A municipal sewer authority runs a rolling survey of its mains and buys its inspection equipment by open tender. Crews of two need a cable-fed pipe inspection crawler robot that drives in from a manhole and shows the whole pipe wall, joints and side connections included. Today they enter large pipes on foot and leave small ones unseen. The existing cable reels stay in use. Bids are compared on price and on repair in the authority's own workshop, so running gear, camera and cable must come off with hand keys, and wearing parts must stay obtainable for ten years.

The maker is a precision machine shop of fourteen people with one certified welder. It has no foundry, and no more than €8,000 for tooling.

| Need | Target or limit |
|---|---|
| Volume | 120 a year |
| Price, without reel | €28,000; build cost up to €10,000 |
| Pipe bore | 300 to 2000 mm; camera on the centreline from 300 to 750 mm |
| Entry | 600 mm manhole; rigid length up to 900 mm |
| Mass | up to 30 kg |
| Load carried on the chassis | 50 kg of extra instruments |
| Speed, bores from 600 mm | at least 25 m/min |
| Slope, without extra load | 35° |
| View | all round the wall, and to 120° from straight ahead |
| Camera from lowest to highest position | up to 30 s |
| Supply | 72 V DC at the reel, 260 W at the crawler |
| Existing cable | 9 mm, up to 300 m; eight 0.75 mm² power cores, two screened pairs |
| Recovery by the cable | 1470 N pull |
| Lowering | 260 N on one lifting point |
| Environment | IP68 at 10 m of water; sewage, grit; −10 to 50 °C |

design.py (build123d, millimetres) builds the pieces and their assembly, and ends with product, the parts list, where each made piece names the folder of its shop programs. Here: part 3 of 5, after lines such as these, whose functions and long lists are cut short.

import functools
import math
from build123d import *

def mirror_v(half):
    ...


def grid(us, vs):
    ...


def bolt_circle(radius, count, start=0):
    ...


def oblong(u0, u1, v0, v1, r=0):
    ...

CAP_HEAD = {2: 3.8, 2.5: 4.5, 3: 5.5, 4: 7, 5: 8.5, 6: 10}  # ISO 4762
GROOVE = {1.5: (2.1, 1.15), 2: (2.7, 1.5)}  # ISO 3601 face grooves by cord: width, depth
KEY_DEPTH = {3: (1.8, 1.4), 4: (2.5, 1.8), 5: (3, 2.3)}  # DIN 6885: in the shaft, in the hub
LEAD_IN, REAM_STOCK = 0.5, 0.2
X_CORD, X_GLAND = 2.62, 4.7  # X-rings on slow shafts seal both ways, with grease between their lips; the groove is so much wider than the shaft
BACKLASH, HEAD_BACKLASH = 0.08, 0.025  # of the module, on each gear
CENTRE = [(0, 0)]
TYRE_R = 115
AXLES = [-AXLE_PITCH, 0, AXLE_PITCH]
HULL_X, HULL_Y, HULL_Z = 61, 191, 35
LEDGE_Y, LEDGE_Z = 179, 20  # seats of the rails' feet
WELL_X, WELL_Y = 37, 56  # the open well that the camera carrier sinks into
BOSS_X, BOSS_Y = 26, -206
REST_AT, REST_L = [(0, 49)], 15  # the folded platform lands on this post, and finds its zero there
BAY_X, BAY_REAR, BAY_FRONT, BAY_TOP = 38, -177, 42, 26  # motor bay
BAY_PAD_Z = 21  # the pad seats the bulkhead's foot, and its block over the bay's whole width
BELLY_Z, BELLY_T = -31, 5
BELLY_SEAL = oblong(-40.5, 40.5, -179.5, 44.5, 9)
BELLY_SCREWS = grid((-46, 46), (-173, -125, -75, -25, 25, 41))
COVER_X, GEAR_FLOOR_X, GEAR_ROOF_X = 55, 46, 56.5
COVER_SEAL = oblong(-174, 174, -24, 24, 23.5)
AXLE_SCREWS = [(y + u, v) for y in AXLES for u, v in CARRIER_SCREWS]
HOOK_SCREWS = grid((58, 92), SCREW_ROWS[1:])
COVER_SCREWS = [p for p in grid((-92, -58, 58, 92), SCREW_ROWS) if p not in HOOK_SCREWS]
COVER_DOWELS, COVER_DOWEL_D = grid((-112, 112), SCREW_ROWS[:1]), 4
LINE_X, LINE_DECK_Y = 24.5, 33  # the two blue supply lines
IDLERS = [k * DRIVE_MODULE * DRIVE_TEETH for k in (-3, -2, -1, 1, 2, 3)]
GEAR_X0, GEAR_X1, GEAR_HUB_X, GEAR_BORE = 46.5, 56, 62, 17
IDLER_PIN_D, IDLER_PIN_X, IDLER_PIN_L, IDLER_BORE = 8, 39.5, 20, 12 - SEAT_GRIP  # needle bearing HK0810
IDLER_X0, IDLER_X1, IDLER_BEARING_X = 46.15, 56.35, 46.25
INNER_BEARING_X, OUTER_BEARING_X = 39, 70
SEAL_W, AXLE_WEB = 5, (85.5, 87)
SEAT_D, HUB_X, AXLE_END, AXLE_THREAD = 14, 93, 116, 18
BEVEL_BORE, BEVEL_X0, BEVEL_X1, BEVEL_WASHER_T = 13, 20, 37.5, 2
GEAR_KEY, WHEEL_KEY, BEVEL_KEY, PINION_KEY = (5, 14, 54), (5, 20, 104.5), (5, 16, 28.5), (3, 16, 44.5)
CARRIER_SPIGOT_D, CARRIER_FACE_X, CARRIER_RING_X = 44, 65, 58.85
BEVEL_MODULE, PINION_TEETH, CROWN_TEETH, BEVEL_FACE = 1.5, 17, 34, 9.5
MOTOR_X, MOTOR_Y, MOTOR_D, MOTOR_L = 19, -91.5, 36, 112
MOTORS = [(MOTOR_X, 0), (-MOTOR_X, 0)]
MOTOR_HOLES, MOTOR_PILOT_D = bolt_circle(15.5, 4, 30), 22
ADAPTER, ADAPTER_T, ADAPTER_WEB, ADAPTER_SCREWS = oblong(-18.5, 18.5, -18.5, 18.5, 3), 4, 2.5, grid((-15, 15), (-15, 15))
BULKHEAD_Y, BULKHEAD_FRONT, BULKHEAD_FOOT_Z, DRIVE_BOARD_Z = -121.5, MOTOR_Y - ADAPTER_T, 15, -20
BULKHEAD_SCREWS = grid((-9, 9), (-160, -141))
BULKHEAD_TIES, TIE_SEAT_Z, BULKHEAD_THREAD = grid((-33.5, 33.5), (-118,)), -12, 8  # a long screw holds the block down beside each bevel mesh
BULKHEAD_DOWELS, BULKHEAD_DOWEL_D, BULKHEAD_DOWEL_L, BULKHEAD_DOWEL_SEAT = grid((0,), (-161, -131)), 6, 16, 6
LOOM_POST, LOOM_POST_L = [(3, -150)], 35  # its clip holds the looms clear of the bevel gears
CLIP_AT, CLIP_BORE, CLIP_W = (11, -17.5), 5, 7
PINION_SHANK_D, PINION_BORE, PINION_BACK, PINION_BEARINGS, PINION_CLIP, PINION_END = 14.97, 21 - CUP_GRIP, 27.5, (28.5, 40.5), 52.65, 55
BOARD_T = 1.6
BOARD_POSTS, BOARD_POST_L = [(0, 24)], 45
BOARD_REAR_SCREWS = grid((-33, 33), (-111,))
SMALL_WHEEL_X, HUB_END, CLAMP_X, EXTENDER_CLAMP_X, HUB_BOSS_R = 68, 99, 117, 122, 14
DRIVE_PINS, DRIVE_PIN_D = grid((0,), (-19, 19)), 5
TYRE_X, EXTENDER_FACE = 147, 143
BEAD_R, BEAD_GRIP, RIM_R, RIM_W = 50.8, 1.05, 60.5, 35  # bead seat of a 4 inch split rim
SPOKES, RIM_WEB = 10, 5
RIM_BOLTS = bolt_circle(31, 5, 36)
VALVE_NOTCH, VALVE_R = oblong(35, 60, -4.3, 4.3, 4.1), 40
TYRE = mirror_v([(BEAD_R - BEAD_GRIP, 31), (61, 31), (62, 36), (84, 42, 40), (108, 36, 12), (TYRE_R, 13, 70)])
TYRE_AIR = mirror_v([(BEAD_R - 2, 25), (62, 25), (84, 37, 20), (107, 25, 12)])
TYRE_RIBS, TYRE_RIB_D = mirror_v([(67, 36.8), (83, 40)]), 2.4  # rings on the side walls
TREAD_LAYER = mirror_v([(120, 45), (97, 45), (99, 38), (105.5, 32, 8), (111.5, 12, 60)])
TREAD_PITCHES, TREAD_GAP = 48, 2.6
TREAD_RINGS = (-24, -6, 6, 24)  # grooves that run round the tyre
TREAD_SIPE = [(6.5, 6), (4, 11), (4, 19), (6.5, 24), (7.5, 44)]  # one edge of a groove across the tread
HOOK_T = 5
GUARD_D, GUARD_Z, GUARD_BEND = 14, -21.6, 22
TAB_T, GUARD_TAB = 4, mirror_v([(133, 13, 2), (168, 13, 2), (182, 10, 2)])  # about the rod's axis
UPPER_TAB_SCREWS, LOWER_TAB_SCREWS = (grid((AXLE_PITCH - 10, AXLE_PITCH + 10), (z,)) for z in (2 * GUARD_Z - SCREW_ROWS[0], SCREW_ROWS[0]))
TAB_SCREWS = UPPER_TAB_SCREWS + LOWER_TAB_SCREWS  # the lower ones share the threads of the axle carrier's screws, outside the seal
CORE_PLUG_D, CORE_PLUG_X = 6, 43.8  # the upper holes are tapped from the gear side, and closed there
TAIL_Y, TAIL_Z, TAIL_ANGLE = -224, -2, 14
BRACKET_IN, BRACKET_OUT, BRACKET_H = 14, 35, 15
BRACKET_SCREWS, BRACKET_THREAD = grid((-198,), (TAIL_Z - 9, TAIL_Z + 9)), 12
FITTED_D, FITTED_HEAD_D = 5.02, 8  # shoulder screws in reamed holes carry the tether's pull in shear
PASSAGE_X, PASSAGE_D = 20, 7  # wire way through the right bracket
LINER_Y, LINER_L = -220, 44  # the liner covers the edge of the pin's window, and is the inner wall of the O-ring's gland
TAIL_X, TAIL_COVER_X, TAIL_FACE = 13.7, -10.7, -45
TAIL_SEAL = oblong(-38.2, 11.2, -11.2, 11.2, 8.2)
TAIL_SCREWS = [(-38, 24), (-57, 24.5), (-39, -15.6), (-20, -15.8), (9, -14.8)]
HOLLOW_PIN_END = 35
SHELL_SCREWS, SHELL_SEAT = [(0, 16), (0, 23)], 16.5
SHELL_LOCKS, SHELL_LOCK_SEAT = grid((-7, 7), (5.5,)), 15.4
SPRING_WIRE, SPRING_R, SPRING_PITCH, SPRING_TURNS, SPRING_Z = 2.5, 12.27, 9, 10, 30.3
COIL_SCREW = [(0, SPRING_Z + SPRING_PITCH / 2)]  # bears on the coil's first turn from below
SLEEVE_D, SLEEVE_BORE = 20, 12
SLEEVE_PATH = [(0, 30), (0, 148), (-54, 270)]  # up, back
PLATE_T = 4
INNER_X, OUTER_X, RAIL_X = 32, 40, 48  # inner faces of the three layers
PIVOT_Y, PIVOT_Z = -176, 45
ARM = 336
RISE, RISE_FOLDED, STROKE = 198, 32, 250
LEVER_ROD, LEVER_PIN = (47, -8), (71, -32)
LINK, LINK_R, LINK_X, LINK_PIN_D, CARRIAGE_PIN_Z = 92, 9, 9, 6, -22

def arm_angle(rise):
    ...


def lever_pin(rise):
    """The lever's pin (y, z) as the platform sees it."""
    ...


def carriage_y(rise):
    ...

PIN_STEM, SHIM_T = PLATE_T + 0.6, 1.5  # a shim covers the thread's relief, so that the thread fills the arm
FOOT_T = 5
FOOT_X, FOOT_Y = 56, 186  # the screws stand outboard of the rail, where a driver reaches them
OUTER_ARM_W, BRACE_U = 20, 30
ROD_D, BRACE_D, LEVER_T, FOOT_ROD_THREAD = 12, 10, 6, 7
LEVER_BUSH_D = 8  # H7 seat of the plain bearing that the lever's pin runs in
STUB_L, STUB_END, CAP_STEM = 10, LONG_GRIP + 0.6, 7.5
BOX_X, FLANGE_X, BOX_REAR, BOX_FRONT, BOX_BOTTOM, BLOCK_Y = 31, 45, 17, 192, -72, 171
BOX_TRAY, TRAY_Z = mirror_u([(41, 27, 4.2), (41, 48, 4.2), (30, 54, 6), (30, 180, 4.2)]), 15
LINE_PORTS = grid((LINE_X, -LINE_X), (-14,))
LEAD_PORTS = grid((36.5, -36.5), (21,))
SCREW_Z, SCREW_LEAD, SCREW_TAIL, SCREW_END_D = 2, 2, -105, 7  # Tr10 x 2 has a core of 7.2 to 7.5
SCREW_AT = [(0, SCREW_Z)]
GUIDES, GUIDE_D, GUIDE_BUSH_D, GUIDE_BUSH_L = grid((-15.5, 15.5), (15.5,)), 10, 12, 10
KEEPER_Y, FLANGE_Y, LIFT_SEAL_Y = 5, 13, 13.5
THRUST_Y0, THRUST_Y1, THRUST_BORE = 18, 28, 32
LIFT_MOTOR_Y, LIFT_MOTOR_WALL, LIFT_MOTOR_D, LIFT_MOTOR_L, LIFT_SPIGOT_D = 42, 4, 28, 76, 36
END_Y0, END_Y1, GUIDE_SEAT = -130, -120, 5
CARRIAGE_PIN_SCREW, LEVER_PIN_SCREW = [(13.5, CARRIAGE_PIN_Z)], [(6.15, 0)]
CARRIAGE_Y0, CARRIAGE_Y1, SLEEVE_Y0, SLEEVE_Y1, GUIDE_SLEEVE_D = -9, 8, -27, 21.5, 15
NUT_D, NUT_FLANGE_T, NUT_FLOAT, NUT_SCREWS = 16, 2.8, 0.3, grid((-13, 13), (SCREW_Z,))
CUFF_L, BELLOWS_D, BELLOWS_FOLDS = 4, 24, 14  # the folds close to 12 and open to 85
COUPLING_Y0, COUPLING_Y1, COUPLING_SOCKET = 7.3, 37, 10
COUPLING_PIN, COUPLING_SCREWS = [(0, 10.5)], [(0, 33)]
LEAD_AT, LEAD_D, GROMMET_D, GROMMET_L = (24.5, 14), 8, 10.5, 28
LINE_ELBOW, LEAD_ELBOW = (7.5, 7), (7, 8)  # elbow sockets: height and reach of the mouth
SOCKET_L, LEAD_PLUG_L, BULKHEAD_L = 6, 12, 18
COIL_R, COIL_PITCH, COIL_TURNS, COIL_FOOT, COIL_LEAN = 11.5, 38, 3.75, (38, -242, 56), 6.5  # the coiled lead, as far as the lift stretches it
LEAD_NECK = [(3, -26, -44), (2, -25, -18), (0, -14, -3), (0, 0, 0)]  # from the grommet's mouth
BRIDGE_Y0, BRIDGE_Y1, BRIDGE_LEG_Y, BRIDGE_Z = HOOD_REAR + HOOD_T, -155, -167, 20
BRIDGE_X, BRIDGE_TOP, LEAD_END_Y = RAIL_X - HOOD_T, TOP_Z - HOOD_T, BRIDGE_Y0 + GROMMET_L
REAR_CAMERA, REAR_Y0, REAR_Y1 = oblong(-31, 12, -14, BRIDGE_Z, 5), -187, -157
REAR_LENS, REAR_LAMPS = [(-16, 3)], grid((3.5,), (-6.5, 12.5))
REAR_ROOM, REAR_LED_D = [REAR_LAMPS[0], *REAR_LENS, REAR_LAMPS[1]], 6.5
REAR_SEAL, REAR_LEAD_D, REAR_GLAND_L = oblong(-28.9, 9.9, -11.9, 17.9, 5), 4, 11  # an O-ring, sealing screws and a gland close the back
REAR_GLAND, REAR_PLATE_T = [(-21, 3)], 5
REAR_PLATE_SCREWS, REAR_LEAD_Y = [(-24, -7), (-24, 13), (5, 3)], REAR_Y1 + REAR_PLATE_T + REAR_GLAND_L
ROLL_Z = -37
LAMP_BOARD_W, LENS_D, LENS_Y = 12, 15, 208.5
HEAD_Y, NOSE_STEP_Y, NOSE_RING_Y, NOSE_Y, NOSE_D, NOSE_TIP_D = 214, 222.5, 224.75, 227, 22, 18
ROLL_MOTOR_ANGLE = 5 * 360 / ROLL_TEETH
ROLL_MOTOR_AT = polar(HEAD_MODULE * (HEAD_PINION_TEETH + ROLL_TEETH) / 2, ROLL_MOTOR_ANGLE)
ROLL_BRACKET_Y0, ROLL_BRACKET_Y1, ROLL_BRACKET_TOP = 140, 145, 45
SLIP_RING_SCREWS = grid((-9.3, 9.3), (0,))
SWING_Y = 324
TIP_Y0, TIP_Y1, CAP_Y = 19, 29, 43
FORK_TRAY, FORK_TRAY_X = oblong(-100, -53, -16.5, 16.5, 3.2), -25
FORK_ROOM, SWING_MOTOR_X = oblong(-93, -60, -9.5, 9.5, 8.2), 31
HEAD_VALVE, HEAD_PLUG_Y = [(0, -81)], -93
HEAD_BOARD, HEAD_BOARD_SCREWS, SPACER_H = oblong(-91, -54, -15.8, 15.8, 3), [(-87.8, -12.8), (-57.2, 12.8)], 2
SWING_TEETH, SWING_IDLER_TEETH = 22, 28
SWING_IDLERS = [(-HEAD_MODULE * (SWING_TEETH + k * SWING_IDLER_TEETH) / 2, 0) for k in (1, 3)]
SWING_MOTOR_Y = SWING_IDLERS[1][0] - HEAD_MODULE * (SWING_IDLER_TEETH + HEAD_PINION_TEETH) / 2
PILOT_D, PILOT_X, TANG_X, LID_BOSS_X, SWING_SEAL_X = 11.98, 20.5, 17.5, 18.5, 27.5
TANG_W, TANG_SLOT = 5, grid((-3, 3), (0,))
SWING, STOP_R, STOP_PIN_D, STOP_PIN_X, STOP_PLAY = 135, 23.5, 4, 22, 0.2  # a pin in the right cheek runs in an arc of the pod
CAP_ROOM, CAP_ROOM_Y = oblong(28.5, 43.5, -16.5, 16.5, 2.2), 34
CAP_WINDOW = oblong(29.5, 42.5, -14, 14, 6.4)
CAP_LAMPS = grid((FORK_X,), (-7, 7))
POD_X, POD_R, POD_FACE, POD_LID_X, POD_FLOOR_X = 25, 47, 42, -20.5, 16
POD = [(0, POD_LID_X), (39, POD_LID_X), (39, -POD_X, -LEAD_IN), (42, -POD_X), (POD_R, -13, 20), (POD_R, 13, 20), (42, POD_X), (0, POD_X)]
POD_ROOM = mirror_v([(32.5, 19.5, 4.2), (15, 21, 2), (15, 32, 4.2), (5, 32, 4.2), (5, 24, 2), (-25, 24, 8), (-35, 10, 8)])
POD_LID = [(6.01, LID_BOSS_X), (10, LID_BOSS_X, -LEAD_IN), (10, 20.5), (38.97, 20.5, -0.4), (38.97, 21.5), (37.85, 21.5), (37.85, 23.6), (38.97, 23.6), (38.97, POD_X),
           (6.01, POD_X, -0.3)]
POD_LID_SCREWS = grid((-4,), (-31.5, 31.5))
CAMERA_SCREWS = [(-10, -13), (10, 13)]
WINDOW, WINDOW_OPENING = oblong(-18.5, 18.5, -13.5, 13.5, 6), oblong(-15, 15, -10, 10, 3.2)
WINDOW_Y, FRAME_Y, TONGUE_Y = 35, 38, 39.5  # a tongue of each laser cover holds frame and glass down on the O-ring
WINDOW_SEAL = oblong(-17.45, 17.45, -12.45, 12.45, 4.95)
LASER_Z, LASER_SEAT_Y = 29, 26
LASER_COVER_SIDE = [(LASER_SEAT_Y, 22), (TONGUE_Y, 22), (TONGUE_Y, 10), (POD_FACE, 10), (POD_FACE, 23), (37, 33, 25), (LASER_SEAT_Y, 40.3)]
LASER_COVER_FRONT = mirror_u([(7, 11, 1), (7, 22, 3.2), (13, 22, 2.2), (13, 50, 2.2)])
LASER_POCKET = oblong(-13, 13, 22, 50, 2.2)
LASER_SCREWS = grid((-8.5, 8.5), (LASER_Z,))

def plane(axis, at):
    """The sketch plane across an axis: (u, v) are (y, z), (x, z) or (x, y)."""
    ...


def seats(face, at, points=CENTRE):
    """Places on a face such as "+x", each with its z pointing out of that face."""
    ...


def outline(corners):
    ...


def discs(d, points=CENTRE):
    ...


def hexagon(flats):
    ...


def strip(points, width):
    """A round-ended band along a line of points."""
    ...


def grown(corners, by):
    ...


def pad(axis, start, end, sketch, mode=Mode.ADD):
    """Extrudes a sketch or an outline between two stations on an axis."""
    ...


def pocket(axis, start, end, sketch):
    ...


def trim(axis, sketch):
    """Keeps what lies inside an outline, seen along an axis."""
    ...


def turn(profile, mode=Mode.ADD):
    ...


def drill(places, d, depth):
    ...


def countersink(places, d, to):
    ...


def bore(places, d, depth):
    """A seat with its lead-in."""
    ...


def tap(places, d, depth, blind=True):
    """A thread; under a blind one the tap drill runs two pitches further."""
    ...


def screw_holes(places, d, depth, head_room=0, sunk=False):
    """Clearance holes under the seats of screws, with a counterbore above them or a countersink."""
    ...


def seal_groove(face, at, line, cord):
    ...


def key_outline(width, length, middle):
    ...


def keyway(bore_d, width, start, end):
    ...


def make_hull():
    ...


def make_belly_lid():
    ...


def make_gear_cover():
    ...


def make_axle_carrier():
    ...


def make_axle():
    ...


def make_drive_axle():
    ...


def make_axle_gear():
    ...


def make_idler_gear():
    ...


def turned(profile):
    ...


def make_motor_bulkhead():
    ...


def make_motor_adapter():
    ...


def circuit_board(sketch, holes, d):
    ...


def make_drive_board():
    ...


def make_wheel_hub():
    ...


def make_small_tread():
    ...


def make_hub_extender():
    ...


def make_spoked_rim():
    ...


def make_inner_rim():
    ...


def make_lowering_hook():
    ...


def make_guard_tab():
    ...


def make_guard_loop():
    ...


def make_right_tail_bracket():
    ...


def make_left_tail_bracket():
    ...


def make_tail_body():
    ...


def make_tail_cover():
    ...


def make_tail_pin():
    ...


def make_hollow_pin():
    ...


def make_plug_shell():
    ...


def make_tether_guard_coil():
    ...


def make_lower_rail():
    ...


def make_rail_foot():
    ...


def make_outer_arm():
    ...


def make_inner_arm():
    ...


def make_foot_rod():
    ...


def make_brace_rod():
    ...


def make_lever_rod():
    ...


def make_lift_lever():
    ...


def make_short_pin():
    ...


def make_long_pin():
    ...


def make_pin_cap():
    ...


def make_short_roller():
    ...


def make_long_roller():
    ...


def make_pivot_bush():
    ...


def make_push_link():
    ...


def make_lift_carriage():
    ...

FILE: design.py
def make_camera_pod():
    reach = SWING - math.degrees(STOP_PLAY / STOP_R)
    with BuildSketch() as track:
        with BuildLine(mode=Mode.PRIVATE):
            arc = CenterArc((0, 0), STOP_R, 90 - reach, 2 * reach)
        SlotArc(arc, STOP_PIN_D + 2 * STOP_PLAY)
    with BuildPart() as pod:
        revolve(Plane.YX * outline(POD), Axis.X)
        pocket("y", POD_FACE, POD_R, oblong(-30, 30, -30, 30))
        pocket("x", POD_LID_X, POD_FLOOR_X, POD_ROOM)
        pocket("y", WINDOW_Y - 0.15, POD_FACE, WINDOW)  # the glass rides on its O-ring, clear of the ledge
        pocket("y", 30, WINDOW_Y, WINDOW_OPENING)
        seal_groove("+y", WINDOW_Y, WINDOW_SEAL, 1.5)
        bore(seats("+x", POD_X), 12, POD_X - PILOT_X)
        pocket("x", TANG_X, PILOT_X, strip(TANG_SLOT, TANG_W))
        pocket("x", STOP_PIN_X - 0.5, POD_X, track.sketch)
        for s in (1, -1):
            for floor, room in ((LASER_SEAT_Y, LASER_POCKET), (TONGUE_Y - 0.2, LASER_COVER_FRONT)):
                pocket("y", floor, POD_R, grown([(x, s * z, r) for x, z, r in room], 0.1))
        drill(seats("+y", LASER_SEAT_Y, mirror_v([(0, LASER_Z)])), 6.1, 16)
        tap(seats("+y", LASER_SEAT_Y, mirror_v(LASER_SCREWS)), 2.5, 5)
        tap(seats("-x", POD_LID_X, POD_LID_SCREWS), 3, 7)
        screw_holes(seats("+x", POD_FLOOR_X + 5, CAMERA_SCREWS), 2, 5, head_room=4)
    return pod.part


def make_pod_lid():
    with BuildPart() as lid:
        turn(POD_LID)
        screw_holes(seats("+z", POD_X, POD_LID_SCREWS), 3, POD_X + POD_LID_X, sunk=True)
    return lid.part


def make_window_frame():
    with BuildPart() as frame:
        pad("y", FRAME_Y, TONGUE_Y, grown(WINDOW, -0.15))
        pocket("y", FRAME_Y, TONGUE_Y, WINDOW_OPENING)
    return frame.part


def make_laser_cover():
    with BuildPart() as cover:
        pad("x", -20, 20, LASER_COVER_SIDE)
        trim("y", LASER_COVER_FRONT)
        drill(seats("-y", LASER_SEAT_Y, [(0, LASER_Z)]), 6.1, 6)
        drill(seats("-y", LASER_SEAT_Y, [(0, LASER_Z)]), 4.2, 20)
        screw_holes(seats("+y", LASER_SEAT_Y + 4, LASER_SCREWS), 2.5, 4, head_room=15)
    return cover.part


def make_head_board():
    return circuit_board(HEAD_BOARD, [(y, -z) for y, z in HEAD_BOARD_SCREWS], 2.2)


# ---- Bought parts ------------------------------------------------------------------------------------------------------------
@functools.cache
def screw(standard, d, length):
    """ISO4762 cap, ISO7380 button, ISO10642 countersunk or ISO4026 set screw."""
    head = {"ISO4762": [(d / 2, 0), (CAP_HEAD[d] / 2, 0), (CAP_HEAD[d] / 2, d, -d / 10), (0, d)],
            "ISO7380": [(d / 2, 0), (0.95 * d, 0), (0.87 * d, 0.22 * d), (0.42 * d, 0.55 * d), (0, 0.55 * d)],
            "ISO10642": [(d / 2, -0.62 * d), (1.12 * d, 0), (0, 0)],
            "ISO4026": [(d / 2, 0), (0, 0)]}[standard]
    top = head[-1][1]
    with BuildPart() as piece:
        turn([(0, -length), (d / 2, -length, -d / 10)] + head)
        pocket("z", top - 0.45 * d, top, hexagon(d * (0.8 if standard == "ISO4762" else 0.55)))
    return piece.part


@functools.cache
def ring(bore_d, outside_d, height):
    """A washer, spacer, bearing ring or, without a bore, a dowel."""
    return turned(oblong(bore_d / 2, outside_d / 2, 0, height))


def shaft_seal(shaft_d, outside_d):
    """Its back is on z = 0, and its lip faces the pressure."""
    r, rim = shaft_d / 2, outside_d / 2 + 0.1  # ISO 6194: the rubber case is 0.2 over its bore
    return turned([(r + 0.5, 0), (rim, 0), (rim, SEAL_W), (rim - 1.2, SEAL_W), (rim - 1.2, 2), (r + 1.5, 2), (r + 1.5, 4.2), (r + 0.4, 4.2),
                   (r - 0.2, 3.5), (r - 0.2, 2.6)])


def x_ring(shaft_d):
    """A four-lipped ring that lies on z = 0."""
    r, z, lip = shaft_d / 2 + X_GLAND / 4, X_CORD / 2, 1.1
    out = (X_CORD - lip) / 2
    section = discs(lip, grid((r - out, r + out), (z - out, z + out))) + outline(oblong(r - 1, r + 1, z - 1, z + 1))
    with BuildPart() as piece:
        revolve(Plane.XZ * section, Axis.Z)
    return piece.part


def o_ring(bore_d, cord=1.5):
    with BuildPart() as piece:
        Torus((bore_d + cord) / 2, cord / 2)
    return piece.part


def laid_o_ring(face, at, line, cord):
    """An O-ring as it lies in the groove of a face."""
    sunk = GROOVE[cord][1] - cord / 2
    path = (plane(face[1], at - sunk if face[0] == "+" else at + sunk) * outline(line)).face().outer_wire()
    with BuildPart() as piece:
        sweep(Plane(path @ 0, z_dir=path % 0) * discs(cord), path)
    return piece.part


def parallel_key(shaft_d, key, square=False):
    width, length, middle = key
    floor = shaft_d / 2 - KEY_DEPTH[width][0]
    with BuildPart() as piece:
        pad("x", floor, floor + width, oblong(-width / 2, width / 2, middle - length / 2, middle + length / 2) if square else key_outline(*key))
    return piece.part


def bevel_teeth(count, mate):
    """Straight bevel teeth with the apex of their cones at the origin, the first on +x."""
    cone, distance, pressure = math.atan2(count, mate), BEVEL_MODULE * math.hypot(count, mate) / 2, math.radians(20)
    back_r = distance * math.tan(cone)
    heel = []
    for height in (-1.5, -0.5, 0, 0.5, 0.9):
        r = back_r + height * BEVEL_MODULE
        roll = math.acos(min(back_r * math.cos(pressure) / r, 1))
        half = (math.pi / 2 - 1.5 * BACKLASH) * BEVEL_MODULE / (2 * back_r) + math.tan(pressure) - pressure - math.tan(roll) + roll
        heel.append((r * math.cos(cone), r * half, distance * math.cos(cone) - height * BEVEL_MODULE * math.sin(cone)))
    ends = [Wire.make_polygon([Vector(p) * scale for p in mirror_v(heel)]) for scale in (0.99, 1 - BEVEL_FACE / distance)]
    with PolarLocations(0, count):
        add(Solid.make_loft(ends, ruled=True))


def make_bevel_wheel():
    face, back = BEVEL_X0 - MOTOR_X, BEVEL_X1 - MOTOR_X
    with BuildPart() as wheel:
        turn([(BEVEL_BORE / 2, face), (12, face, -1), (12, 9.4), (16, 9.4), (24.8, 14.55), (24, 16.3), (12.5, 16.3), (12.5, back), (BEVEL_BORE / 2, back)])
        bevel_teeth(CROWN_TEETH, PINION_TEETH)
        keyway(BEVEL_BORE, BEVEL_KEY[0], face, back)
    return wheel.part


def make_bevel_pinion():
    shank = PINION_SHANK_D / 2
    with BuildPart() as pinion:
        turn([(4.02, 17.4), (7.3, 17.4), (11.1, 26.5), (11.1, PINION_BACK), (shank, PINION_BACK), (shank, PINION_CLIP), (7.15, PINION_CLIP),
              (7.15, PINION_CLIP + 1.1), (shank, PINION_CLIP + 1.1), (shank, PINION_END, -0.3), (4.02, PINION_END)])
        bevel_teeth(PINION_TEETH, CROWN_TEETH)
        keyway(8, PINION_KEY[0], 17.4, PINION_END)
    return pinion.part


def gearmotor(d, length, pilot_d, shaft_d, holes, thread):
    """Gearhead, motor and encoder behind the mounting face."""
    r, head = d / 2, -0.38 * length
    with BuildPart() as motor:
        turn([(0, -length), (r - 1, -length), (r - 1, 8 - length), (r - 0.3, 8 - length), (r - 0.3, head), (r, head), (r, 0, -0.3), (pilot_d / 2, 0),
              (pilot_d / 2, 2), (shaft_d / 2 + 0.02, 2), (shaft_d / 2 + 0.02, -2 * shaft_d), (0, -2 * shaft_d)])
        tap(seats("+z", 0, holes), thread, 2.5 * thread, blind=False)
    return motor.part


def motor_shaft(d, length, flat):
    with BuildPart() as shaft:
        pad("z", 0.1 - 2 * d, length, discs(d))
        pocket("z", length - flat, length, oblong(-d, d, d / 2 - 0.5, d))
    return shaft.part


def make_drive_motor():
    with BuildPart() as motor:
        add(gearmotor(MOTOR_D, MOTOR_L, 21.96, 8, MOTOR_HOLES, 3))
        pocket("z", -16, -13.8, discs(12.2))
    return motor.part


def make_drive_motor_shaft():
    width, length, middle = PINION_KEY
    with BuildPart() as shaft:
        pad("z", -15.9, 23, discs(8))
        pad("z", -15.9, -13.9, discs(12))
        pocket("x", -4, KEY_DEPTH[width][0] - 4, key_outline(width, length, MOTOR_Y - AXLES[0] - middle))
    return shaft.part


def make_tyre():
    """Block-tread tyre 9 x 3.50-4 with its tube: one pitch of the tread, patterned and knitted."""
    sipe, pitch = TREAD_SIPE + [(u - TREAD_GAP, v) for u, v in TREAD_SIPE[::-1]], 360 / TREAD_PITCHES
    with BuildPart() as grooves:
        pad("x", 90, 125, sipe)
        pad("x", 90, 125, [(u, -v) for u, v in sipe])
        pad("x", 90, 125, oblong(10, 10 + TREAD_GAP, TREAD_RINGS[1], TREAD_RINGS[2]))
        for w in TREAD_RINGS:
            pad("x", 90, 125, oblong(-2, 20, w - TREAD_GAP / 2, w + TREAD_GAP / 2))
        revolve(Plane.XZ.rotated((0, 0, -pitch)) * outline(TREAD_LAYER), Axis.Z, 3 * pitch, mode=Mode.INTERSECT)
    with BuildPart() as sector:
        revolve(Plane.XZ * (outline(TYRE) + discs(TYRE_RIB_D, TYRE_RIBS) - outline(TYRE_AIR)), Axis.Z, pitch)
        add(grooves.part, mode=Mode.SUBTRACT)
    ends = sector.faces().filter_by(GeomType.PLANE).sort_by(SortBy.AREA)[-2:]
    return Solid(Shell([face.rotate(Axis.Z, k * pitch) for k in range(TREAD_PITCHES) for face in sector.faces() if face not in ends]))


def make_tyre_valve():
    with BuildPart() as valve:
        pad("x", VALVE_R, BEAD_R + 1, discs(6, [(0, 4)]))
        pad("z", 0.5, 19, discs(6.5, [(VALVE_R, 0)]))
        pad("z", 19, 28, discs(8, [(VALVE_R, 0)]))
        turn(oblong(BEAD_R + 0.1, BEAD_R + 1.5, -TYRE_AIR[0][1], TYRE_AIR[0][1]))
    return valve.part


def standoff(thread, flats, length, stem):
    with BuildPart() as post:
        pad("z", 0, length, hexagon(flats))
        pad("z", -stem, 0, discs(thread))
        tap(seats("+z", length), thread, 7, blind=False)
    return post.part


def make_loom_clip():
    (x, y), z = LOOM_POST[0], BULKHEAD_FOOT_Z - LOOM_POST_L
    with BuildPart() as clip:
        pad("y", y - CLIP_W / 2, y + CLIP_W / 2, discs(CLIP_BORE + 2, [CLIP_AT]) + outline(oblong(x - 4, CLIP_AT[0], z - 1, z)) - discs(CLIP_BORE, [CLIP_AT]))
        screw_holes(seats("-z", z - 1, LOOM_POST), 3, 1)
    return clip.part


def fitting(thread, stem, flats, d, length, mouth=0):
    """A straight screw-in fitting: threaded stem, hexagon and round body; mouth is the thread for a plug."""
    with BuildPart() as piece:
        turn([(0, -stem), (thread / 2, -stem), (thread / 2, 0), (d / 2, 0), (d / 2, length, -0.8), (0, length)])
        pad("z", 0, 4, hexagon(flats))
        if mouth:
            tap(seats("+z", length), mouth, 5, blind=False)
    return piece.part


def elbow(thread, stem, d, height, reach, mouth=0):
    """A swivelling screw-in elbow whose outlet points along +y."""
    with BuildPart() as piece:
        turn([(0, -stem), (thread / 2, -stem), (thread / 2, 0), (d / 2, 0), (d / 2, height + d / 2, -0.8), (0, height + d / 2)])
        pad("y", 0, reach, discs(d - 2, [(0, height)]))
        if mouth:
            tap(seats("+y", reach, [(0, height)]), mouth, 5, blind=False)
    return piece.part


def cable_plug(d):
    return turned([(0, -4.5), (3, -4.5), (3, 0), (d / 2, 0), (d / 2, LEAD_PLUG_L, -1), (0, LEAD_PLUG_L)])


def make_fill_valve():
    with BuildPart() as valve:
        turn([(0, -8), (4, -8), (4, 0), (7, 0), (7, 9, -0.8), (0, 9)])
        pocket("z", 4, 9, discs(1.6, bolt_circle(7.3, 12)))
    return valve.part


def make_fitted_screw():
    with BuildPart() as piece:
        turn([(0, -16), (2, -16, -0.4), (2, -8), (2.5, -8), (2.5, 0), (FITTED_HEAD_D / 2, 0), (FITTED_HEAD_D / 2, 4, -0.4), (0, 4)])
        pocket("z", 2, 4, hexagon(3))
    return piece.part


def make_lead_screw():
    end = COUPLING_Y0 + COUPLING_SOCKET - 0.5
    with BuildPart() as piece:
        turn([(0, SCREW_TAIL), (5, SCREW_TAIL, -1), (5, COUPLING_Y0), (SCREW_END_D / 2, COUPLING_Y0, 0.5), (SCREW_END_D / 2, end, -LEAD_IN), (0, end)])
        drill(seats("+x", 5, COUPLING_PIN), 3, 10)
    return piece.part


def make_lead_nut():
    holes = [(x, 0) for x, _ in NUT_SCREWS]
    with BuildPart() as nut:
        pad("z", CARRIAGE_Y0 - CUFF_L, NUT_FLANGE_T + CUFF_L, discs(NUT_D))
        pad("z", 0, NUT_FLANGE_T, discs(21) + strip(holes, 9))
        drill(seats("+z", NUT_FLANGE_T + CUFF_L), 10.06, 20)
        drill(seats("+z", NUT_FLANGE_T, holes), 4 + 2 * NUT_FLOAT, NUT_FLANGE_T)
    return nut.part


def bellows(length):
    """A round bellows with a cuff at each end, at its fitted length."""
    cuff, wall, pitch = NUT_D / 2, 1, (length - 2 * CUFF_L) / BELLOWS_FOLDS
    folds = [(BELLOWS_D / 2 - wall if k % 2 else 6.5, CUFF_L + k * pitch / 2) for k in range(1, 2 * BELLOWS_FOLDS)]
    inside = [(cuff, 0), (cuff, CUFF_L), *folds, (cuff, length - CUFF_L), (cuff, length)]
    return turned(inside + [(r + wall, z) for r, z in inside[::-1]])


def circlip(groove_d, outside_d, thickness, lug):
    """DIN 471, with the two lugs for the pliers."""
    r = groove_d / 2
    with BuildPart() as clip:
        pad("z", 0, thickness, discs(groove_d + 2 * lug) & outline(oblong(-outside_d, 0, -4.8, 4.8)))
        pad("z", 0, thickness, discs(outside_d))
        drill(seats("+z", thickness), groove_d, thickness)
        drill(seats("+z", thickness, grid((-math.sqrt((r + lug / 2) ** 2 - 9),), (-3, 3))), 1.7, thickness)
        pocket("z", 0, thickness, oblong(-outside_d, 0, -1, 1))
    return clip.part


def make_pull_dowel():
    with BuildPart() as dowel:
        turn([(0, -BULKHEAD_DOWEL_L), (BULKHEAD_DOWEL_D / 2, -BULKHEAD_DOWEL_L, -0.3), (BULKHEAD_DOWEL_D / 2, 0, -0.3), (0, 0)])
        tap(seats("+z", 0), 4, 6)
    return dowel.part


def make_nut_screw():
    shoulder = NUT_FLANGE_T + 0.2
    with BuildPart() as piece:
        turn([(0, -7), (1.5, -7, -0.3), (1.5, 0), (2, 0), (2, shoulder), (3.5, shoulder), (3.5, shoulder + 3, -0.3), (0, shoulder + 3)])
        pocket("z", shoulder + 1.5, shoulder + 3, hexagon(2))
    return piece.part


def make_cone_screw():
    """ISO 4027 M5 x 10; the origin is the apex of its cone."""
    with BuildPart() as piece:
        turn([(0, 0.6), (0.6, 0.6), (2.5, 2.5), (2.5, 10.6), (0, 10.6)])
        pocket("z", 8.3, 10.6, hexagon(2.5))
    return piece.part


def make_rear_gland():
    with BuildPart() as gland:
        add(fitting(8, REAR_PLATE_T, 11, 10.5, REAR_GLAND_L))
        drill(seats("+z", REAR_GLAND_L), REAR_LEAD_D, REAR_GLAND_L + REAR_PLATE_T)
    return gland.part


def make_head_socket():
    return turned([(0, -12), (5.97, -12), (5.97, 0), (4.1, 0), (4.1, -6.3), (0, -6.3)])


def make_head_plug():
    back = SWING_Y + HEAD_PLUG_Y - NOSE_Y
    return turned([(0, -6), (4, -6, -LEAD_IN), (4, 0.4), (5, 0.4), (5, back), (0, back)])


def make_tether_sleeve():
    with BuildPart() as sleeve:
        with BuildLine(Plane.YZ) as path:
            FilletPolyline(*SLEEVE_PATH, radius=110)
        sweep(plane("z", SLEEVE_PATH[0][1]) * (discs(SLEEVE_D) - discs(SLEEVE_BORE)), Wire(path.line.edges()))
    return sleeve.part


def make_coiled_lead():
    x, z = LEAD_AT[0], PIVOT_Z + RISE + LEAD_AT[1]
    foot = (HOLLOW_PIN_END + LEAD_ELBOW[0], TAIL_Y, TAIL_Z + LEAD_ELBOW[1] + LEAD_PLUG_L)
    coils = Pos(*COIL_FOOT) * Rot(-COIL_LEAN, 0, 90) * Edge.make_helix(COIL_PITCH, COIL_PITCH * COIL_TURNS, COIL_R)
    steps = round(8 * COIL_TURNS)
    with BuildPart() as lead:
        with BuildLine() as path:
            Spline(foot, *[coils @ (k / steps) for k in range(steps + 1)], *[(x + u, BRIDGE_Y0 + v, z + w) for u, v, w in LEAD_NECK],
                   tangents=((0, 0, 1), (0, 1, 0)), tangent_scalars=(1, 1))
            Line((x, BRIDGE_Y0, z), (x, LEAD_END_Y, z))
        sweep(Pos(*foot) * discs(LEAD_D), Wire(path.line.edges()))
    return lead.part


def make_rear_camera():
    back = REAR_Y1 - 1
    with BuildPart() as camera:
        pad("y", REAR_Y0 + 7, back, discs(17.8, REAR_LENS))
        pad("y", REAR_Y0 + 3, back, discs(REAR_LED_D - 0.2, REAR_LAMPS))
        pad("y", back - 3.5, back, strip(REAR_ROOM, 4.2))
        pad("y", back, REAR_LEAD_Y, discs(REAR_LEAD_D, REAR_GLAND))  # its lead, as far as the gland's mouth
    return camera.part


def make_slip_ring():
    with BuildPart() as stator:
        turn([(0, -18), (6.25, -18), (6.25, -2), (12, -2), (12, 0), (6.25, 0), (6.25, 2.5), (4, 2.5), (4, -8), (0, -8)])
        screw_holes(seats("-z", -2, SLIP_RING_SCREWS), 2, 2)
    return stator.part


def make_zoom_camera():
    with BuildPart() as camera:
        pad("y", -25, 18, oblong(-POD_FLOOR_X, POD_FLOOR_X, -18, 18, 1))
        pad("y", 18, 31.5, discs(28))
        countersink(seats("+y", 31.5), 20, 14)
        tap(seats("+x", POD_FLOOR_X, CAMERA_SCREWS), 2, 4, blind=False)
    return camera.part


def make_twin_lamp():
    with BuildPart() as lamp:
        pad("y", TIP_Y1, CAP_ROOM_Y, grown(CAP_ROOM, -0.15))
        pad("y", CAP_ROOM_Y, CAP_Y - 1, grown(CAP_WINDOW, -0.1))
        countersink(seats("+y", CAP_Y - 1, CAP_LAMPS), 12, 4)
    return lamp.part


def make_front_window():
    with BuildPart() as glass:
        pad("y", WINDOW_Y, FRAME_Y, grown(WINDOW, -0.15))
    return glass.part


def make_tail_knob():
    return turned([(0, -6.02), (2.5, -6.02), (2.5, 4), (4.5, 4), (4.5, 10), (6, 12), (6, 15, -0.5), (0, 15)])


def make_thin_nut():
    with BuildPart() as nut:
        pad("z", 0, 2.7, hexagon(8) - discs(5))
    return nut.part


def make_tether_socket():
    return turned([(0, -6), (8, -6), (8, 0), (10.5, 0), (10.5, 3.5), (12, 3.5), (12, 11.5), (7, 11.5), (7, 4), (0, 4)])


def make_tether_plug():
    return turned([(0, 4.2), (6.95, 4.2), (6.95, 11.5), (10.5, 11.5), (10.5, 26), (6.3, 26), (6.3, 48, -1), (0, 48)])


def make_sight_lens():
    return turned([(0, -0.8), (3.2, -0.8), (3.2, 0), (2.5, 0), (2.5, 2.3, -0.3), (0, 2.3)])


def make_port_plug():
    return turned([(0, -5), (2, -5), (2, 0), (4.5, 0), (4.5, 5, -0.8), (0, 5)])


def make_lamp_lens():
    return turned([(0, -4.5), (LENS_D / 2, -4.5, -2), (LENS_D / 2, 0), (6, 0), (3, 1.2), (0, 1.2)])


# ---- Places ------------------------------------------------------------------------------------------------------------------
HULL = Pos(0, 0, TYRE_R)
OUTER = HULL * Pos(0, PIVOT_Y, PIVOT_Z) * Rot(arm_angle(RISE), 0, 0)
PLATFORM = HULL * Pos(0, 0, PIVOT_Z + RISE)
INNER = PLATFORM * Pos(0, PIVOT_Y, 0) * Rot(-arm_angle(RISE), 0, 0)
SLIDE = PLATFORM * Pos(0, carriage_y(RISE), 0)
PUSH = PLATFORM * Pos(0, *lever_pin(RISE)) * Rot(math.degrees(math.asin((CARRIAGE_PIN_Z - lever_pin(RISE)[1]) / LINK)), 0, 0)
ROLL = PLATFORM * Pos(0, 0, ROLL_Z)
HEAD = ROLL * Pos(0, SWING_Y, 0)
TAIL = HULL * Pos(0, TAIL_Y, TAIL_Z) * Rot(-TAIL_ANGLE, 0, 0)
FLIP = Rot(180, 0, 0)
COUNT = {}


def on(frame, face, at=0, points=CENTRE):
    return [frame * place for place in seats(face, at, points)]


def both(frame, x=0, points=CENTRE):
    """Places that look outward on the right side, then on the left."""
    return on(frame, "+x", x, points) + on(frame, "-x", -x, points)


def pair(frame, x, thickness=PLATE_T):
    """A plate on each side, with its inner face at x."""
    return [frame * Pos(x, 0, 0), frame * Pos(-x - thickness, 0, 0)]


def raised(places, z):
    return [place * Pos(0, 0, z) for place in places]


def then(places, *steps):
    return [place * step for place in places for step in steps]


def copies(name, piece, places):
    COUNT[name] = len(places)
    return [piece.moved(place) for place in places]


AXLE_PLACES = both(HULL, 0, grid(AXLES, (0,)))  # right rear, middle, front, then left
REAR_AXLES, PLAIN_AXLES, END_AXLES = (0, 3), (1, 2, 4, 5), (0, 2, 3, 5)
REAR_PLACES, PLAIN_PLACES, END_PLACES = ([AXLE_PLACES[k] for k in some] for some in (REAR_AXLES, PLAIN_AXLES, END_AXLES))
WHEEL_PLACES = raised(END_PLACES, TYRE_X)
IDLER_PLACES = both(HULL, 0, grid(IDLERS, (0,)))
MOTOR_PLACES = on(HULL, "-y", MOTOR_Y, MOTORS)
BEVEL_PLACES = [place * Rot(0, 0, angle) for place, angle in zip(on(HULL, "+y", AXLES[0], MOTORS), (180, 0))]  # a gap faces each wheel
FOOT_PLACES = [HULL * Pos(s * FOOT_X, y, LEDGE_Z) * Rot(0, 0, 90 - 90 * s) for s in (1, -1) for y in (-FOOT_Y, FOOT_Y)]
SHORT_PINS = both(OUTER, OUTER_X + PLATE_T, [(0, 0), (ARM, 0)]) + then(both(OUTER, OUTER_X, [(ARM / 2, 0)]), FLIP)
LONG_PINS = both(INNER, INNER_X + PLATE_T, [(0, 0), (ARM, 0)])
TAIL_PIVOT, PLUG = both(HULL, 0, [(TAIL_Y, TAIL_Z)]), on(TAIL, "-y", TAIL_FACE)
LEAD_SCREW, LIFT_MOTOR = on(PLATFORM, "+y", 0, SCREW_AT), then(on(PLATFORM, "-y", LIFT_MOTOR_Y, SCREW_AT), Rot(0, 0, -90))
SPINDLE_PLACE, TRUNNIONS = on(ROLL, "+y"), both(HEAD)
ROLL_MOTOR, SWING_MOTOR = on(ROLL, "+y", ROLL_BRACKET_Y0, [ROLL_MOTOR_AT]), on(HEAD, "+x", SWING_MOTOR_X, [(SWING_MOTOR_Y, 0)])
HEAD_PINIONS = then(ROLL_MOTOR, Rot(0, 0, -ROLL_MOTOR_ANGLE)) + then(SWING_MOTOR, Rot(0, 0, 180))
SWING_IDLER_PLACES = [p * Rot(0, 0, k * 180 / SWING_IDLER_TEETH) for p, k in zip(on(HEAD, "+x", 0, SWING_IDLERS), (1, 0))]
CHEEKS = [HEAD, HEAD * Rot(0, 180, 0)]
LEAD_PLUGS = on(HULL, "+z", TAIL_Z + LEAD_ELBOW[1], [(HOLLOW_PIN_END + LEAD_ELBOW[0], TAIL_Y)]) + on(PLATFORM, "-y", BOX_REAR - SOCKET_L, LEAD_PORTS[:1])
LINE_PLUGS = on(PLATFORM, "-y", BOX_REAR - SOCKET_L, LINE_PORTS) + on(HULL, "-y", LINE_DECK_Y - LINE_ELBOW[1], grid((LINE_X, -LINE_X), (HULL_Z + LINE_ELBOW[0],)))
WHEEL_CLAMPS = [place * Pos(0, 0, EXTENDER_CLAMP_X if k in END_AXLES else CLAMP_X) for k, place in enumerate(AXLE_PLACES)]
FRONT_BELLOWS, REAR_BELLOWS = (KEEPER_Y, carriage_y(RISE) + NUT_FLANGE_T), (END_Y1, carriage_y(RISE) + CARRIAGE_Y0)  # fixed end, moving end
DRIVE_BOARD_PLACE = HULL * Pos(0, 0, DRIVE_BOARD_Z) * Rot(0, 180, 0)
HEAD_BOARD_X, LIFT_BOARD_Z = FORK_TRAY_X - SPACER_H, TRAY_Z + SPACER_H

if __name__ == "__main__":
    assembly = Compound(children=[
        *copies("Hull", make_hull(), [HULL]),  # Hull
        *copies("Belly lid", make_belly_lid(), [HULL]),  # Belly lid
        *copies("Belly O-ring", laid_o_ring("-z", BELLY_Z, BELLY_SEAL, 2), [HULL]),  # Belly O-ring
        *copies("Belly screw", screw("ISO10642", 3, 10), on(HULL, "-z", BELLY_Z - BELLY_T, BELLY_SCREWS)),  # Belly screw
        *copies("Gear cover", make_gear_cover(), [HULL, HULL * Rot(0, 0, 180)]),  # Gear cover
        *copies("Gear cover O-ring", laid_o_ring("+x", COVER_X, COVER_SEAL, 2), [HULL, HULL * Rot(0, 0, 180)]),  # Gear cover O-ring
        *copies("Gear cover screw", screw("ISO7380", 4, 12), both(HULL, HULL_X, COVER_SCREWS)),  # Gear cover screw
        *copies("Gear cover dowel", ring(0, COVER_DOWEL_D, 12), both(HULL, HULL_X - 12, COVER_DOWELS)),  # Gear cover dowel
        *copies("Axle carrier", make_axle_carrier(), AXLE_PLACES),  # Axle carrier
        *copies("Carrier O-ring", o_ring(41.7), raised(AXLE_PLACES, CARRIER_RING_X)),  # Carrier O-ring
        *copies("Carrier screw", screw("ISO7380", 4, 16), both(HULL, CARRIER_FACE_X, AXLE_SCREWS)),  # Carrier screw
        *copies("Inboard bearing outer ring", ring(19.3, 28, 7), raised(AXLE_PLACES, INNER_BEARING_X)),  # Inboard bearing outer ring
        *copies("Inboard bearing inner ring", ring(15, 19.2, 7), raised(AXLE_PLACES, INNER_BEARING_X)),  # Inboard bearing inner ring
        *copies("Outboard bearing outer ring", ring(22.9, 35, 10), raised(AXLE_PLACES, OUTER_BEARING_X)),  # Outboard bearing outer ring
        *copies("Outboard bearing inner ring", ring(17, 22.8, 10), raised(AXLE_PLACES, OUTER_BEARING_X)),  # Outboard bearing inner ring
        *copies("Axle seal", shaft_seal(17, 28), then(raised(AXLE_PLACES, AXLE_WEB[0]), FLIP)),  # Axle seal
        *copies("Axle dirt seal", shaft_seal(17, 28), raised(AXLE_PLACES, AXLE_WEB[1])),  # Axle dirt seal
        *copies("Drive axle", make_drive_axle(), REAR_PLACES),  # Drive axle
        *copies("Axle", make_axle(), PLAIN_PLACES),  # Axle
        *copies("Axle gear", make_axle_gear(), AXLE_PLACES),  # Axle gear
        *copies("Gear key", parallel_key(GEAR_BORE, GEAR_KEY), AXLE_PLACES),  # Gear key
        *copies("Idler gear", make_idler_gear(), IDLER_PLACES),  # Idler gear
        *copies("Idler needle bearing", ring(8.03, 12, 10), raised(IDLER_PLACES, IDLER_BEARING_X)),  # Idler needle bearing
        *copies("Idler pin", ring(0, IDLER_PIN_D, IDLER_PIN_L), raised(IDLER_PLACES, IDLER_PIN_X)),  # Idler pin
        *copies("Bevel wheel", make_bevel_wheel(), raised(REAR_PLACES, MOTOR_X)),  # Bevel wheel
        *copies("Bevel key", parallel_key(BEVEL_BORE, BEVEL_KEY, square=True), REAR_PLACES),  # Bevel key
        *copies("Bevel washer", ring(4.3, 18, BEVEL_WASHER_T), raised(REAR_PLACES, BEVEL_X0 - BEVEL_WASHER_T)),  # Bevel washer
        *copies("Bevel screw with thread lock", screw("ISO7380", 4, 10), then(raised(REAR_PLACES, BEVEL_X0 - BEVEL_WASHER_T), FLIP)),  # Bevel screw with thread lock
        *copies("Bevel pinion", make_bevel_pinion(), BEVEL_PLACES),  # Bevel pinion
        *copies("Pinion key", parallel_key(8, PINION_KEY), BEVEL_PLACES),  # Pinion key
        *copies("Pinion needle bearing", ring(15, 21, 12), then(BEVEL_PLACES, *[Pos(0, 0, z) for z in PINION_BEARINGS])),  # Pinion needle bearing
        *copies("Pinion thrust washer", ring(15.1, 28, 1), raised(BEVEL_PLACES, PINION_BACK)),  # Pinion thrust washer
        *copies("Pinion circlip", circlip(14.3, 18.7, 1, 3.6), raised(BEVEL_PLACES, PINION_CLIP + 0.05)),  # Pinion circlip
        *copies("Motor bulkhead", make_motor_bulkhead(), [HULL]),  # Motor bulkhead
        *copies("Drive motor", make_drive_motor(), MOTOR_PLACES),  # Drive motor
        *copies("Drive motor shaft", make_drive_motor_shaft(), then(raised(BEVEL_PLACES, MOTOR_Y - AXLES[0]), Rot(0, 180, 0))),  # Drive motor shaft
        *copies("Drive motor screw", screw("ISO4762", 3, 8), then(MOTOR_PLACES, *seats("+z", ADAPTER_WEB, MOTOR_HOLES))),  # Drive motor screw
        *copies("Motor adapter", make_motor_adapter(), MOTOR_PLACES),  # Motor adapter

        *copies("Adapter screw", screw("ISO4762", 3, 10), then(MOTOR_PLACES, *seats("-z", 0, ADAPTER_SCREWS))),  # Adapter screw
        *copies("Bulkhead screw", screw("ISO4762", 4, 12), on(HULL, "-z", BULKHEAD_FOOT_Z, BULKHEAD_SCREWS)),  # Bulkhead screw
        *copies("Bulkhead tie screw", screw("ISO4762", 4, 40), on(HULL, "-z", TIE_SEAT_Z, BULKHEAD_TIES)),  # Bulkhead tie screw
        *copies("Bulkhead dowel", make_pull_dowel(), on(HULL, "-z", BAY_PAD_Z + BULKHEAD_DOWEL_SEAT - BULKHEAD_DOWEL_L, BULKHEAD_DOWELS)),  # Bulkhead dowel
        *copies("Loom post", standoff(3, 5.5, LOOM_POST_L, 5), on(HULL, "-z", BULKHEAD_FOOT_Z, LOOM_POST)),  # Loom post
        *copies("Loom clip", make_loom_clip(), [HULL]),  # Loom clip
        *copies("Loom clip screw", screw("ISO4762", 3, 6), on(HULL, "-z", BULKHEAD_FOOT_Z - LOOM_POST_L - 1, LOOM_POST)),  # Loom clip screw
        *copies("Drive board", make_drive_board(), [DRIVE_BOARD_PLACE]),  # Drive board
        *copies("Post shim", ring(3.1, 6, 1), on(HULL, "-z", BAY_TOP, BOARD_POSTS)),  # Post shim
        *copies("Board post", standoff(3, 5.5, BOARD_POST_L, 6), on(HULL, "-z", DRIVE_BOARD_Z + BOARD_POST_L, BOARD_POSTS)),  # Board post
        *copies("Drive board screw", screw("ISO4762", 3, 6), on(HULL, "-z", DRIVE_BOARD_Z - BOARD_T, BOARD_POSTS + BOARD_REAR_SCREWS)),  # Drive board screw
        *copies("Wheel key", parallel_key(SEAT_D, WHEEL_KEY), AXLE_PLACES),  # Wheel key
        *copies("Wheel hub", make_wheel_hub(), AXLE_PLACES),  # Wheel hub
        *copies("Small tread", make_small_tread(), raised(AXLE_PLACES, SMALL_WHEEL_X)),  # Small tread
        *copies("Wheel drive pin", ring(0, DRIVE_PIN_D, 12), then(END_PLACES, *seats("+z", HUB_X, DRIVE_PINS))),  # Wheel drive pin
        *copies("Hub extender", make_hub_extender(), END_PLACES),  # Hub extender
        *copies("Wheel washer", ring(6.4, 22, 3), WHEEL_CLAMPS),  # Wheel washer
        *copies("Wheel screw with thread lock", screw("ISO4762", 6, 20), raised(WHEEL_CLAMPS, 3)),  # Wheel screw with thread lock
        *copies("Inner rim", make_inner_rim(), then(WHEEL_PLACES, FLIP)),  # Inner rim
        *copies("Spoked rim", make_spoked_rim(), WHEEL_PLACES),  # Spoked rim
        *copies("Tyre", make_tyre(), WHEEL_PLACES),  # Tyre
        *copies("Tyre valve", make_tyre_valve(), WHEEL_PLACES),  # Tyre valve
        *copies("Rim bolt", screw("ISO4762", 6, 20), then(WHEEL_PLACES, *seats("+z", RIM_WEB, RIM_BOLTS))),  # Rim bolt
        *copies("Lowering hook", make_lowering_hook(), pair(HULL, HULL_X, HOOK_T)),  # Lowering hook
        *copies("Hook screw", screw("ISO10642", 4, 18), both(HULL, HULL_X + HOOK_T, HOOK_SCREWS)),  # Hook screw
        *copies("Guard loop", make_guard_loop(), [HULL * Pos(0, 0, GUARD_Z)]),  # Guard loop
        *copies("Guard tab", make_guard_tab(), [HULL * Pos(0, 0, GUARD_Z) * Rot(0, angle, 0) * Pos(WELL_X - TAB_T, 0, 0) for angle in (0, 180)]),  # Guard tab
        *copies("Core plug", ring(0, CORE_PLUG_D - 0.05, 2), both(HULL, CORE_PLUG_X, UPPER_TAB_SCREWS)),  # Core plug
        *copies("Guard screw", screw("ISO10642", 4, 10), then(both(HULL, WELL_X - TAB_T, TAB_SCREWS), FLIP)),  # Guard screw
        *copies("Right tail bracket", make_right_tail_bracket(), [HULL]),  # Right tail bracket
        *copies("Left tail bracket", make_left_tail_bracket(), [HULL]),  # Left tail bracket
        *copies("Tail bracket screw", make_fitted_screw(), both(HULL, BRACKET_OUT - 4, BRACKET_SCREWS)),  # Tail bracket screw
        *copies("Passage O-ring", o_ring(7), on(HULL, "-y", BOSS_Y + 0.4, [(PASSAGE_X, TAIL_Z)])),  # Passage O-ring
        *copies("Passage liner", ring(PASSAGE_D - 0.6, PASSAGE_D, LINER_L), on(HULL, "+y", LINER_Y, [(PASSAGE_X, TAIL_Z)])),  # Passage liner
        *copies("Hollow pin", make_hollow_pin(), TAIL_PIVOT[:1]),  # Hollow pin
        *copies("Lead elbow", elbow(10, 6, 14, *LEAD_ELBOW, mouth=6), raised(TAIL_PIVOT[:1], HOLLOW_PIN_END)),  # Lead elbow
        *copies("Tail body", make_tail_body(), [TAIL]),  # Tail body
        *copies("Tail seal", x_ring(12), on(TAIL, "+x", TAIL_X - 3)),  # Tail seal
        *copies("Tail cover", make_tail_cover(), [TAIL]),  # Tail cover
        *copies("Tail O-ring", laid_o_ring("-x", TAIL_COVER_X, TAIL_SEAL, 1.5), [TAIL]),  # Tail O-ring
        *copies("Tail cover screw", screw("ISO10642", 3, 8), on(TAIL, "-x", -TAIL_X, TAIL_SCREWS)),  # Tail cover screw
        *copies("Tail pin", make_tail_pin(), TAIL_PIVOT[1:]),  # Tail pin
        *copies("Tail clamp screw", make_tail_knob(), on(HULL, "+z", TAIL_Z + BRACKET_H, [(-PASSAGE_X, TAIL_Y)])),  # Tail clamp screw
        *copies("Tail lock nut", make_thin_nut(), on(HULL, "+z", TAIL_Z + BRACKET_H, [(-PASSAGE_X, TAIL_Y)])),  # Tail lock nut
        *copies("Tether socket", make_tether_socket(), PLUG),  # Tether socket
        *copies("Tether plug", make_tether_plug(), PLUG),  # Tether plug
        *copies("Plug shell", make_plug_shell(), PLUG),  # Plug shell
        *copies("Shell screw", screw("ISO4762", 3, 6), then(PLUG, *seats("-x", -SHELL_SEAT, SHELL_SCREWS))),  # Shell screw
        *copies("Shell lock screw", screw("ISO4762", 2.5, 5), then(PLUG, *seats("-x", -SHELL_LOCK_SEAT, SHELL_LOCKS))),  # Shell lock screw
        *copies("Tether guard coil", make_tether_guard_coil(), then(raised(PLUG, SPRING_Z), Rot(0, 0, 90))),  # Tether guard coil
        *copies("Coil set screw", screw("ISO4026", 3, 6), then(PLUG, *seats("-y", -SPRING_R - SPRING_WIRE / 2 - 6, COIL_SCREW))),  # Coil set screw
        *copies("Tether sleeve", make_tether_sleeve(), PLUG),  # Tether sleeve
        *copies("Lower rail", make_lower_rail(), pair(HULL, RAIL_X)),  # Lower rail
        *copies("Rail foot", make_rail_foot(), FOOT_PLACES),  # Rail foot
        *copies("Rail screw", screw("ISO4762", 4, 12), raised(FOOT_PLACES, FOOT_T)),  # Rail screw
        *copies("Lift rest", standoff(5, 8, REST_L, 8), on(HULL, "+z", HULL_Z, REST_AT)),  # Lift rest
        *copies("Outer arm", make_outer_arm(), pair(OUTER, OUTER_X)),  # Outer arm
        *copies("Foot rod", make_foot_rod(), on(OUTER, "+x")),  # Foot rod
        *copies("Brace rod", make_brace_rod(), on(OUTER, "+x", 0, [(BRACE_U, 0)])),  # Brace rod
        *copies("Inner arm", make_inner_arm(), pair(INNER, INNER_X)),  # Inner arm
        *copies("Lever rod", make_lever_rod(), on(INNER, "+x", 0, [LEVER_ROD])),  # Lever rod
        *copies("Lift lever", make_lift_lever(), [INNER]),  # Lift lever
        *copies("Lever bush", ring(LINK_PIN_D + 0.05, LEVER_BUSH_D + 0.05, LEVER_T), on(INNER, "+x", -LEVER_T / 2, [LEVER_PIN])),  # Lever bush
        *copies("Short pin", make_short_pin(), SHORT_PINS),  # Short pin
        *copies("Short roller", make_short_roller(), SHORT_PINS),  # Short roller
        *copies("Long pin", make_long_pin(), LONG_PINS),  # Long pin
        *copies("Pin cap", make_pin_cap(), raised(LONG_PINS, STUB_END)),  # Pin cap
        *copies("Long roller", make_long_roller(), LONG_PINS[1::2]),  # Long roller
        *copies("Pivot bush", make_pivot_bush(), LONG_PINS[::2]),  # Pivot bush
        *copies("Pin shim", ring(6.1, 12, SHIM_T), SHORT_PINS),  # Pin shim
        *copies("Push link", make_push_link(), [PUSH]),  # Push link
        *copies("Lever pin", ring(0, LINK_PIN_D, 2 * LINK_X), on(PUSH, "+x", -LINK_X)),  # Lever pin
        *copies("Lift carriage", make_lift_carriage(), [SLIDE]),  # Lift carriage
        *copies("Guide bush", ring(GUIDE_D + 0.06, GUIDE_BUSH_D + 0.05, GUIDE_BUSH_L), on(SLIDE, "+y", SLEEVE_Y0, GUIDES) + on(SLIDE, "-y", SLEEVE_Y1, GUIDES)),  # Guide bush
        *copies("Carriage pin", ring(0, LINK_PIN_D, 35), on(SLIDE, "+x", -17.5, [(0, CARRIAGE_PIN_Z)])),  # Carriage pin
        *copies("Link set screw", screw("ISO4026", 3, 4), on(SLIDE, "+y", LINK_PIN_D / 2 + 4, CARRIAGE_PIN_SCREW) + on(PUSH, "-z", -LINK_PIN_D / 2 - 4, LEVER_PIN_SCREW)),  # Link set screw
        *copies("Lead nut", make_lead_nut(), on(SLIDE, "+y", 0, SCREW_AT)),  # Lead nut
        *copies("Lead nut screw", make_nut_screw(), on(SLIDE, "+y", 0, NUT_SCREWS)),  # Lead nut screw
        *copies("Lead screw", make_lead_screw(), LEAD_SCREW),  # Lead screw
        *copies("Front bellows", bellows(KEEPER_Y - FRONT_BELLOWS[1]), on(PLATFORM, "-y", KEEPER_Y, SCREW_AT)),  # Front bellows
        *copies("Rear bellows", bellows(REAR_BELLOWS[1] - END_Y1), on(PLATFORM, "+y", END_Y1, SCREW_AT)),  # Rear bellows
        *copies("Thrust circlip", circlip(11.5, 15.1, 1, 3.3), raised(LEAD_SCREW, THRUST_Y1 + 0.05)),  # Thrust circlip
        *copies("Thrust bearing outer ring", ring(18.5, 32, 10), raised(LEAD_SCREW, THRUST_Y0)),  # Thrust bearing outer ring
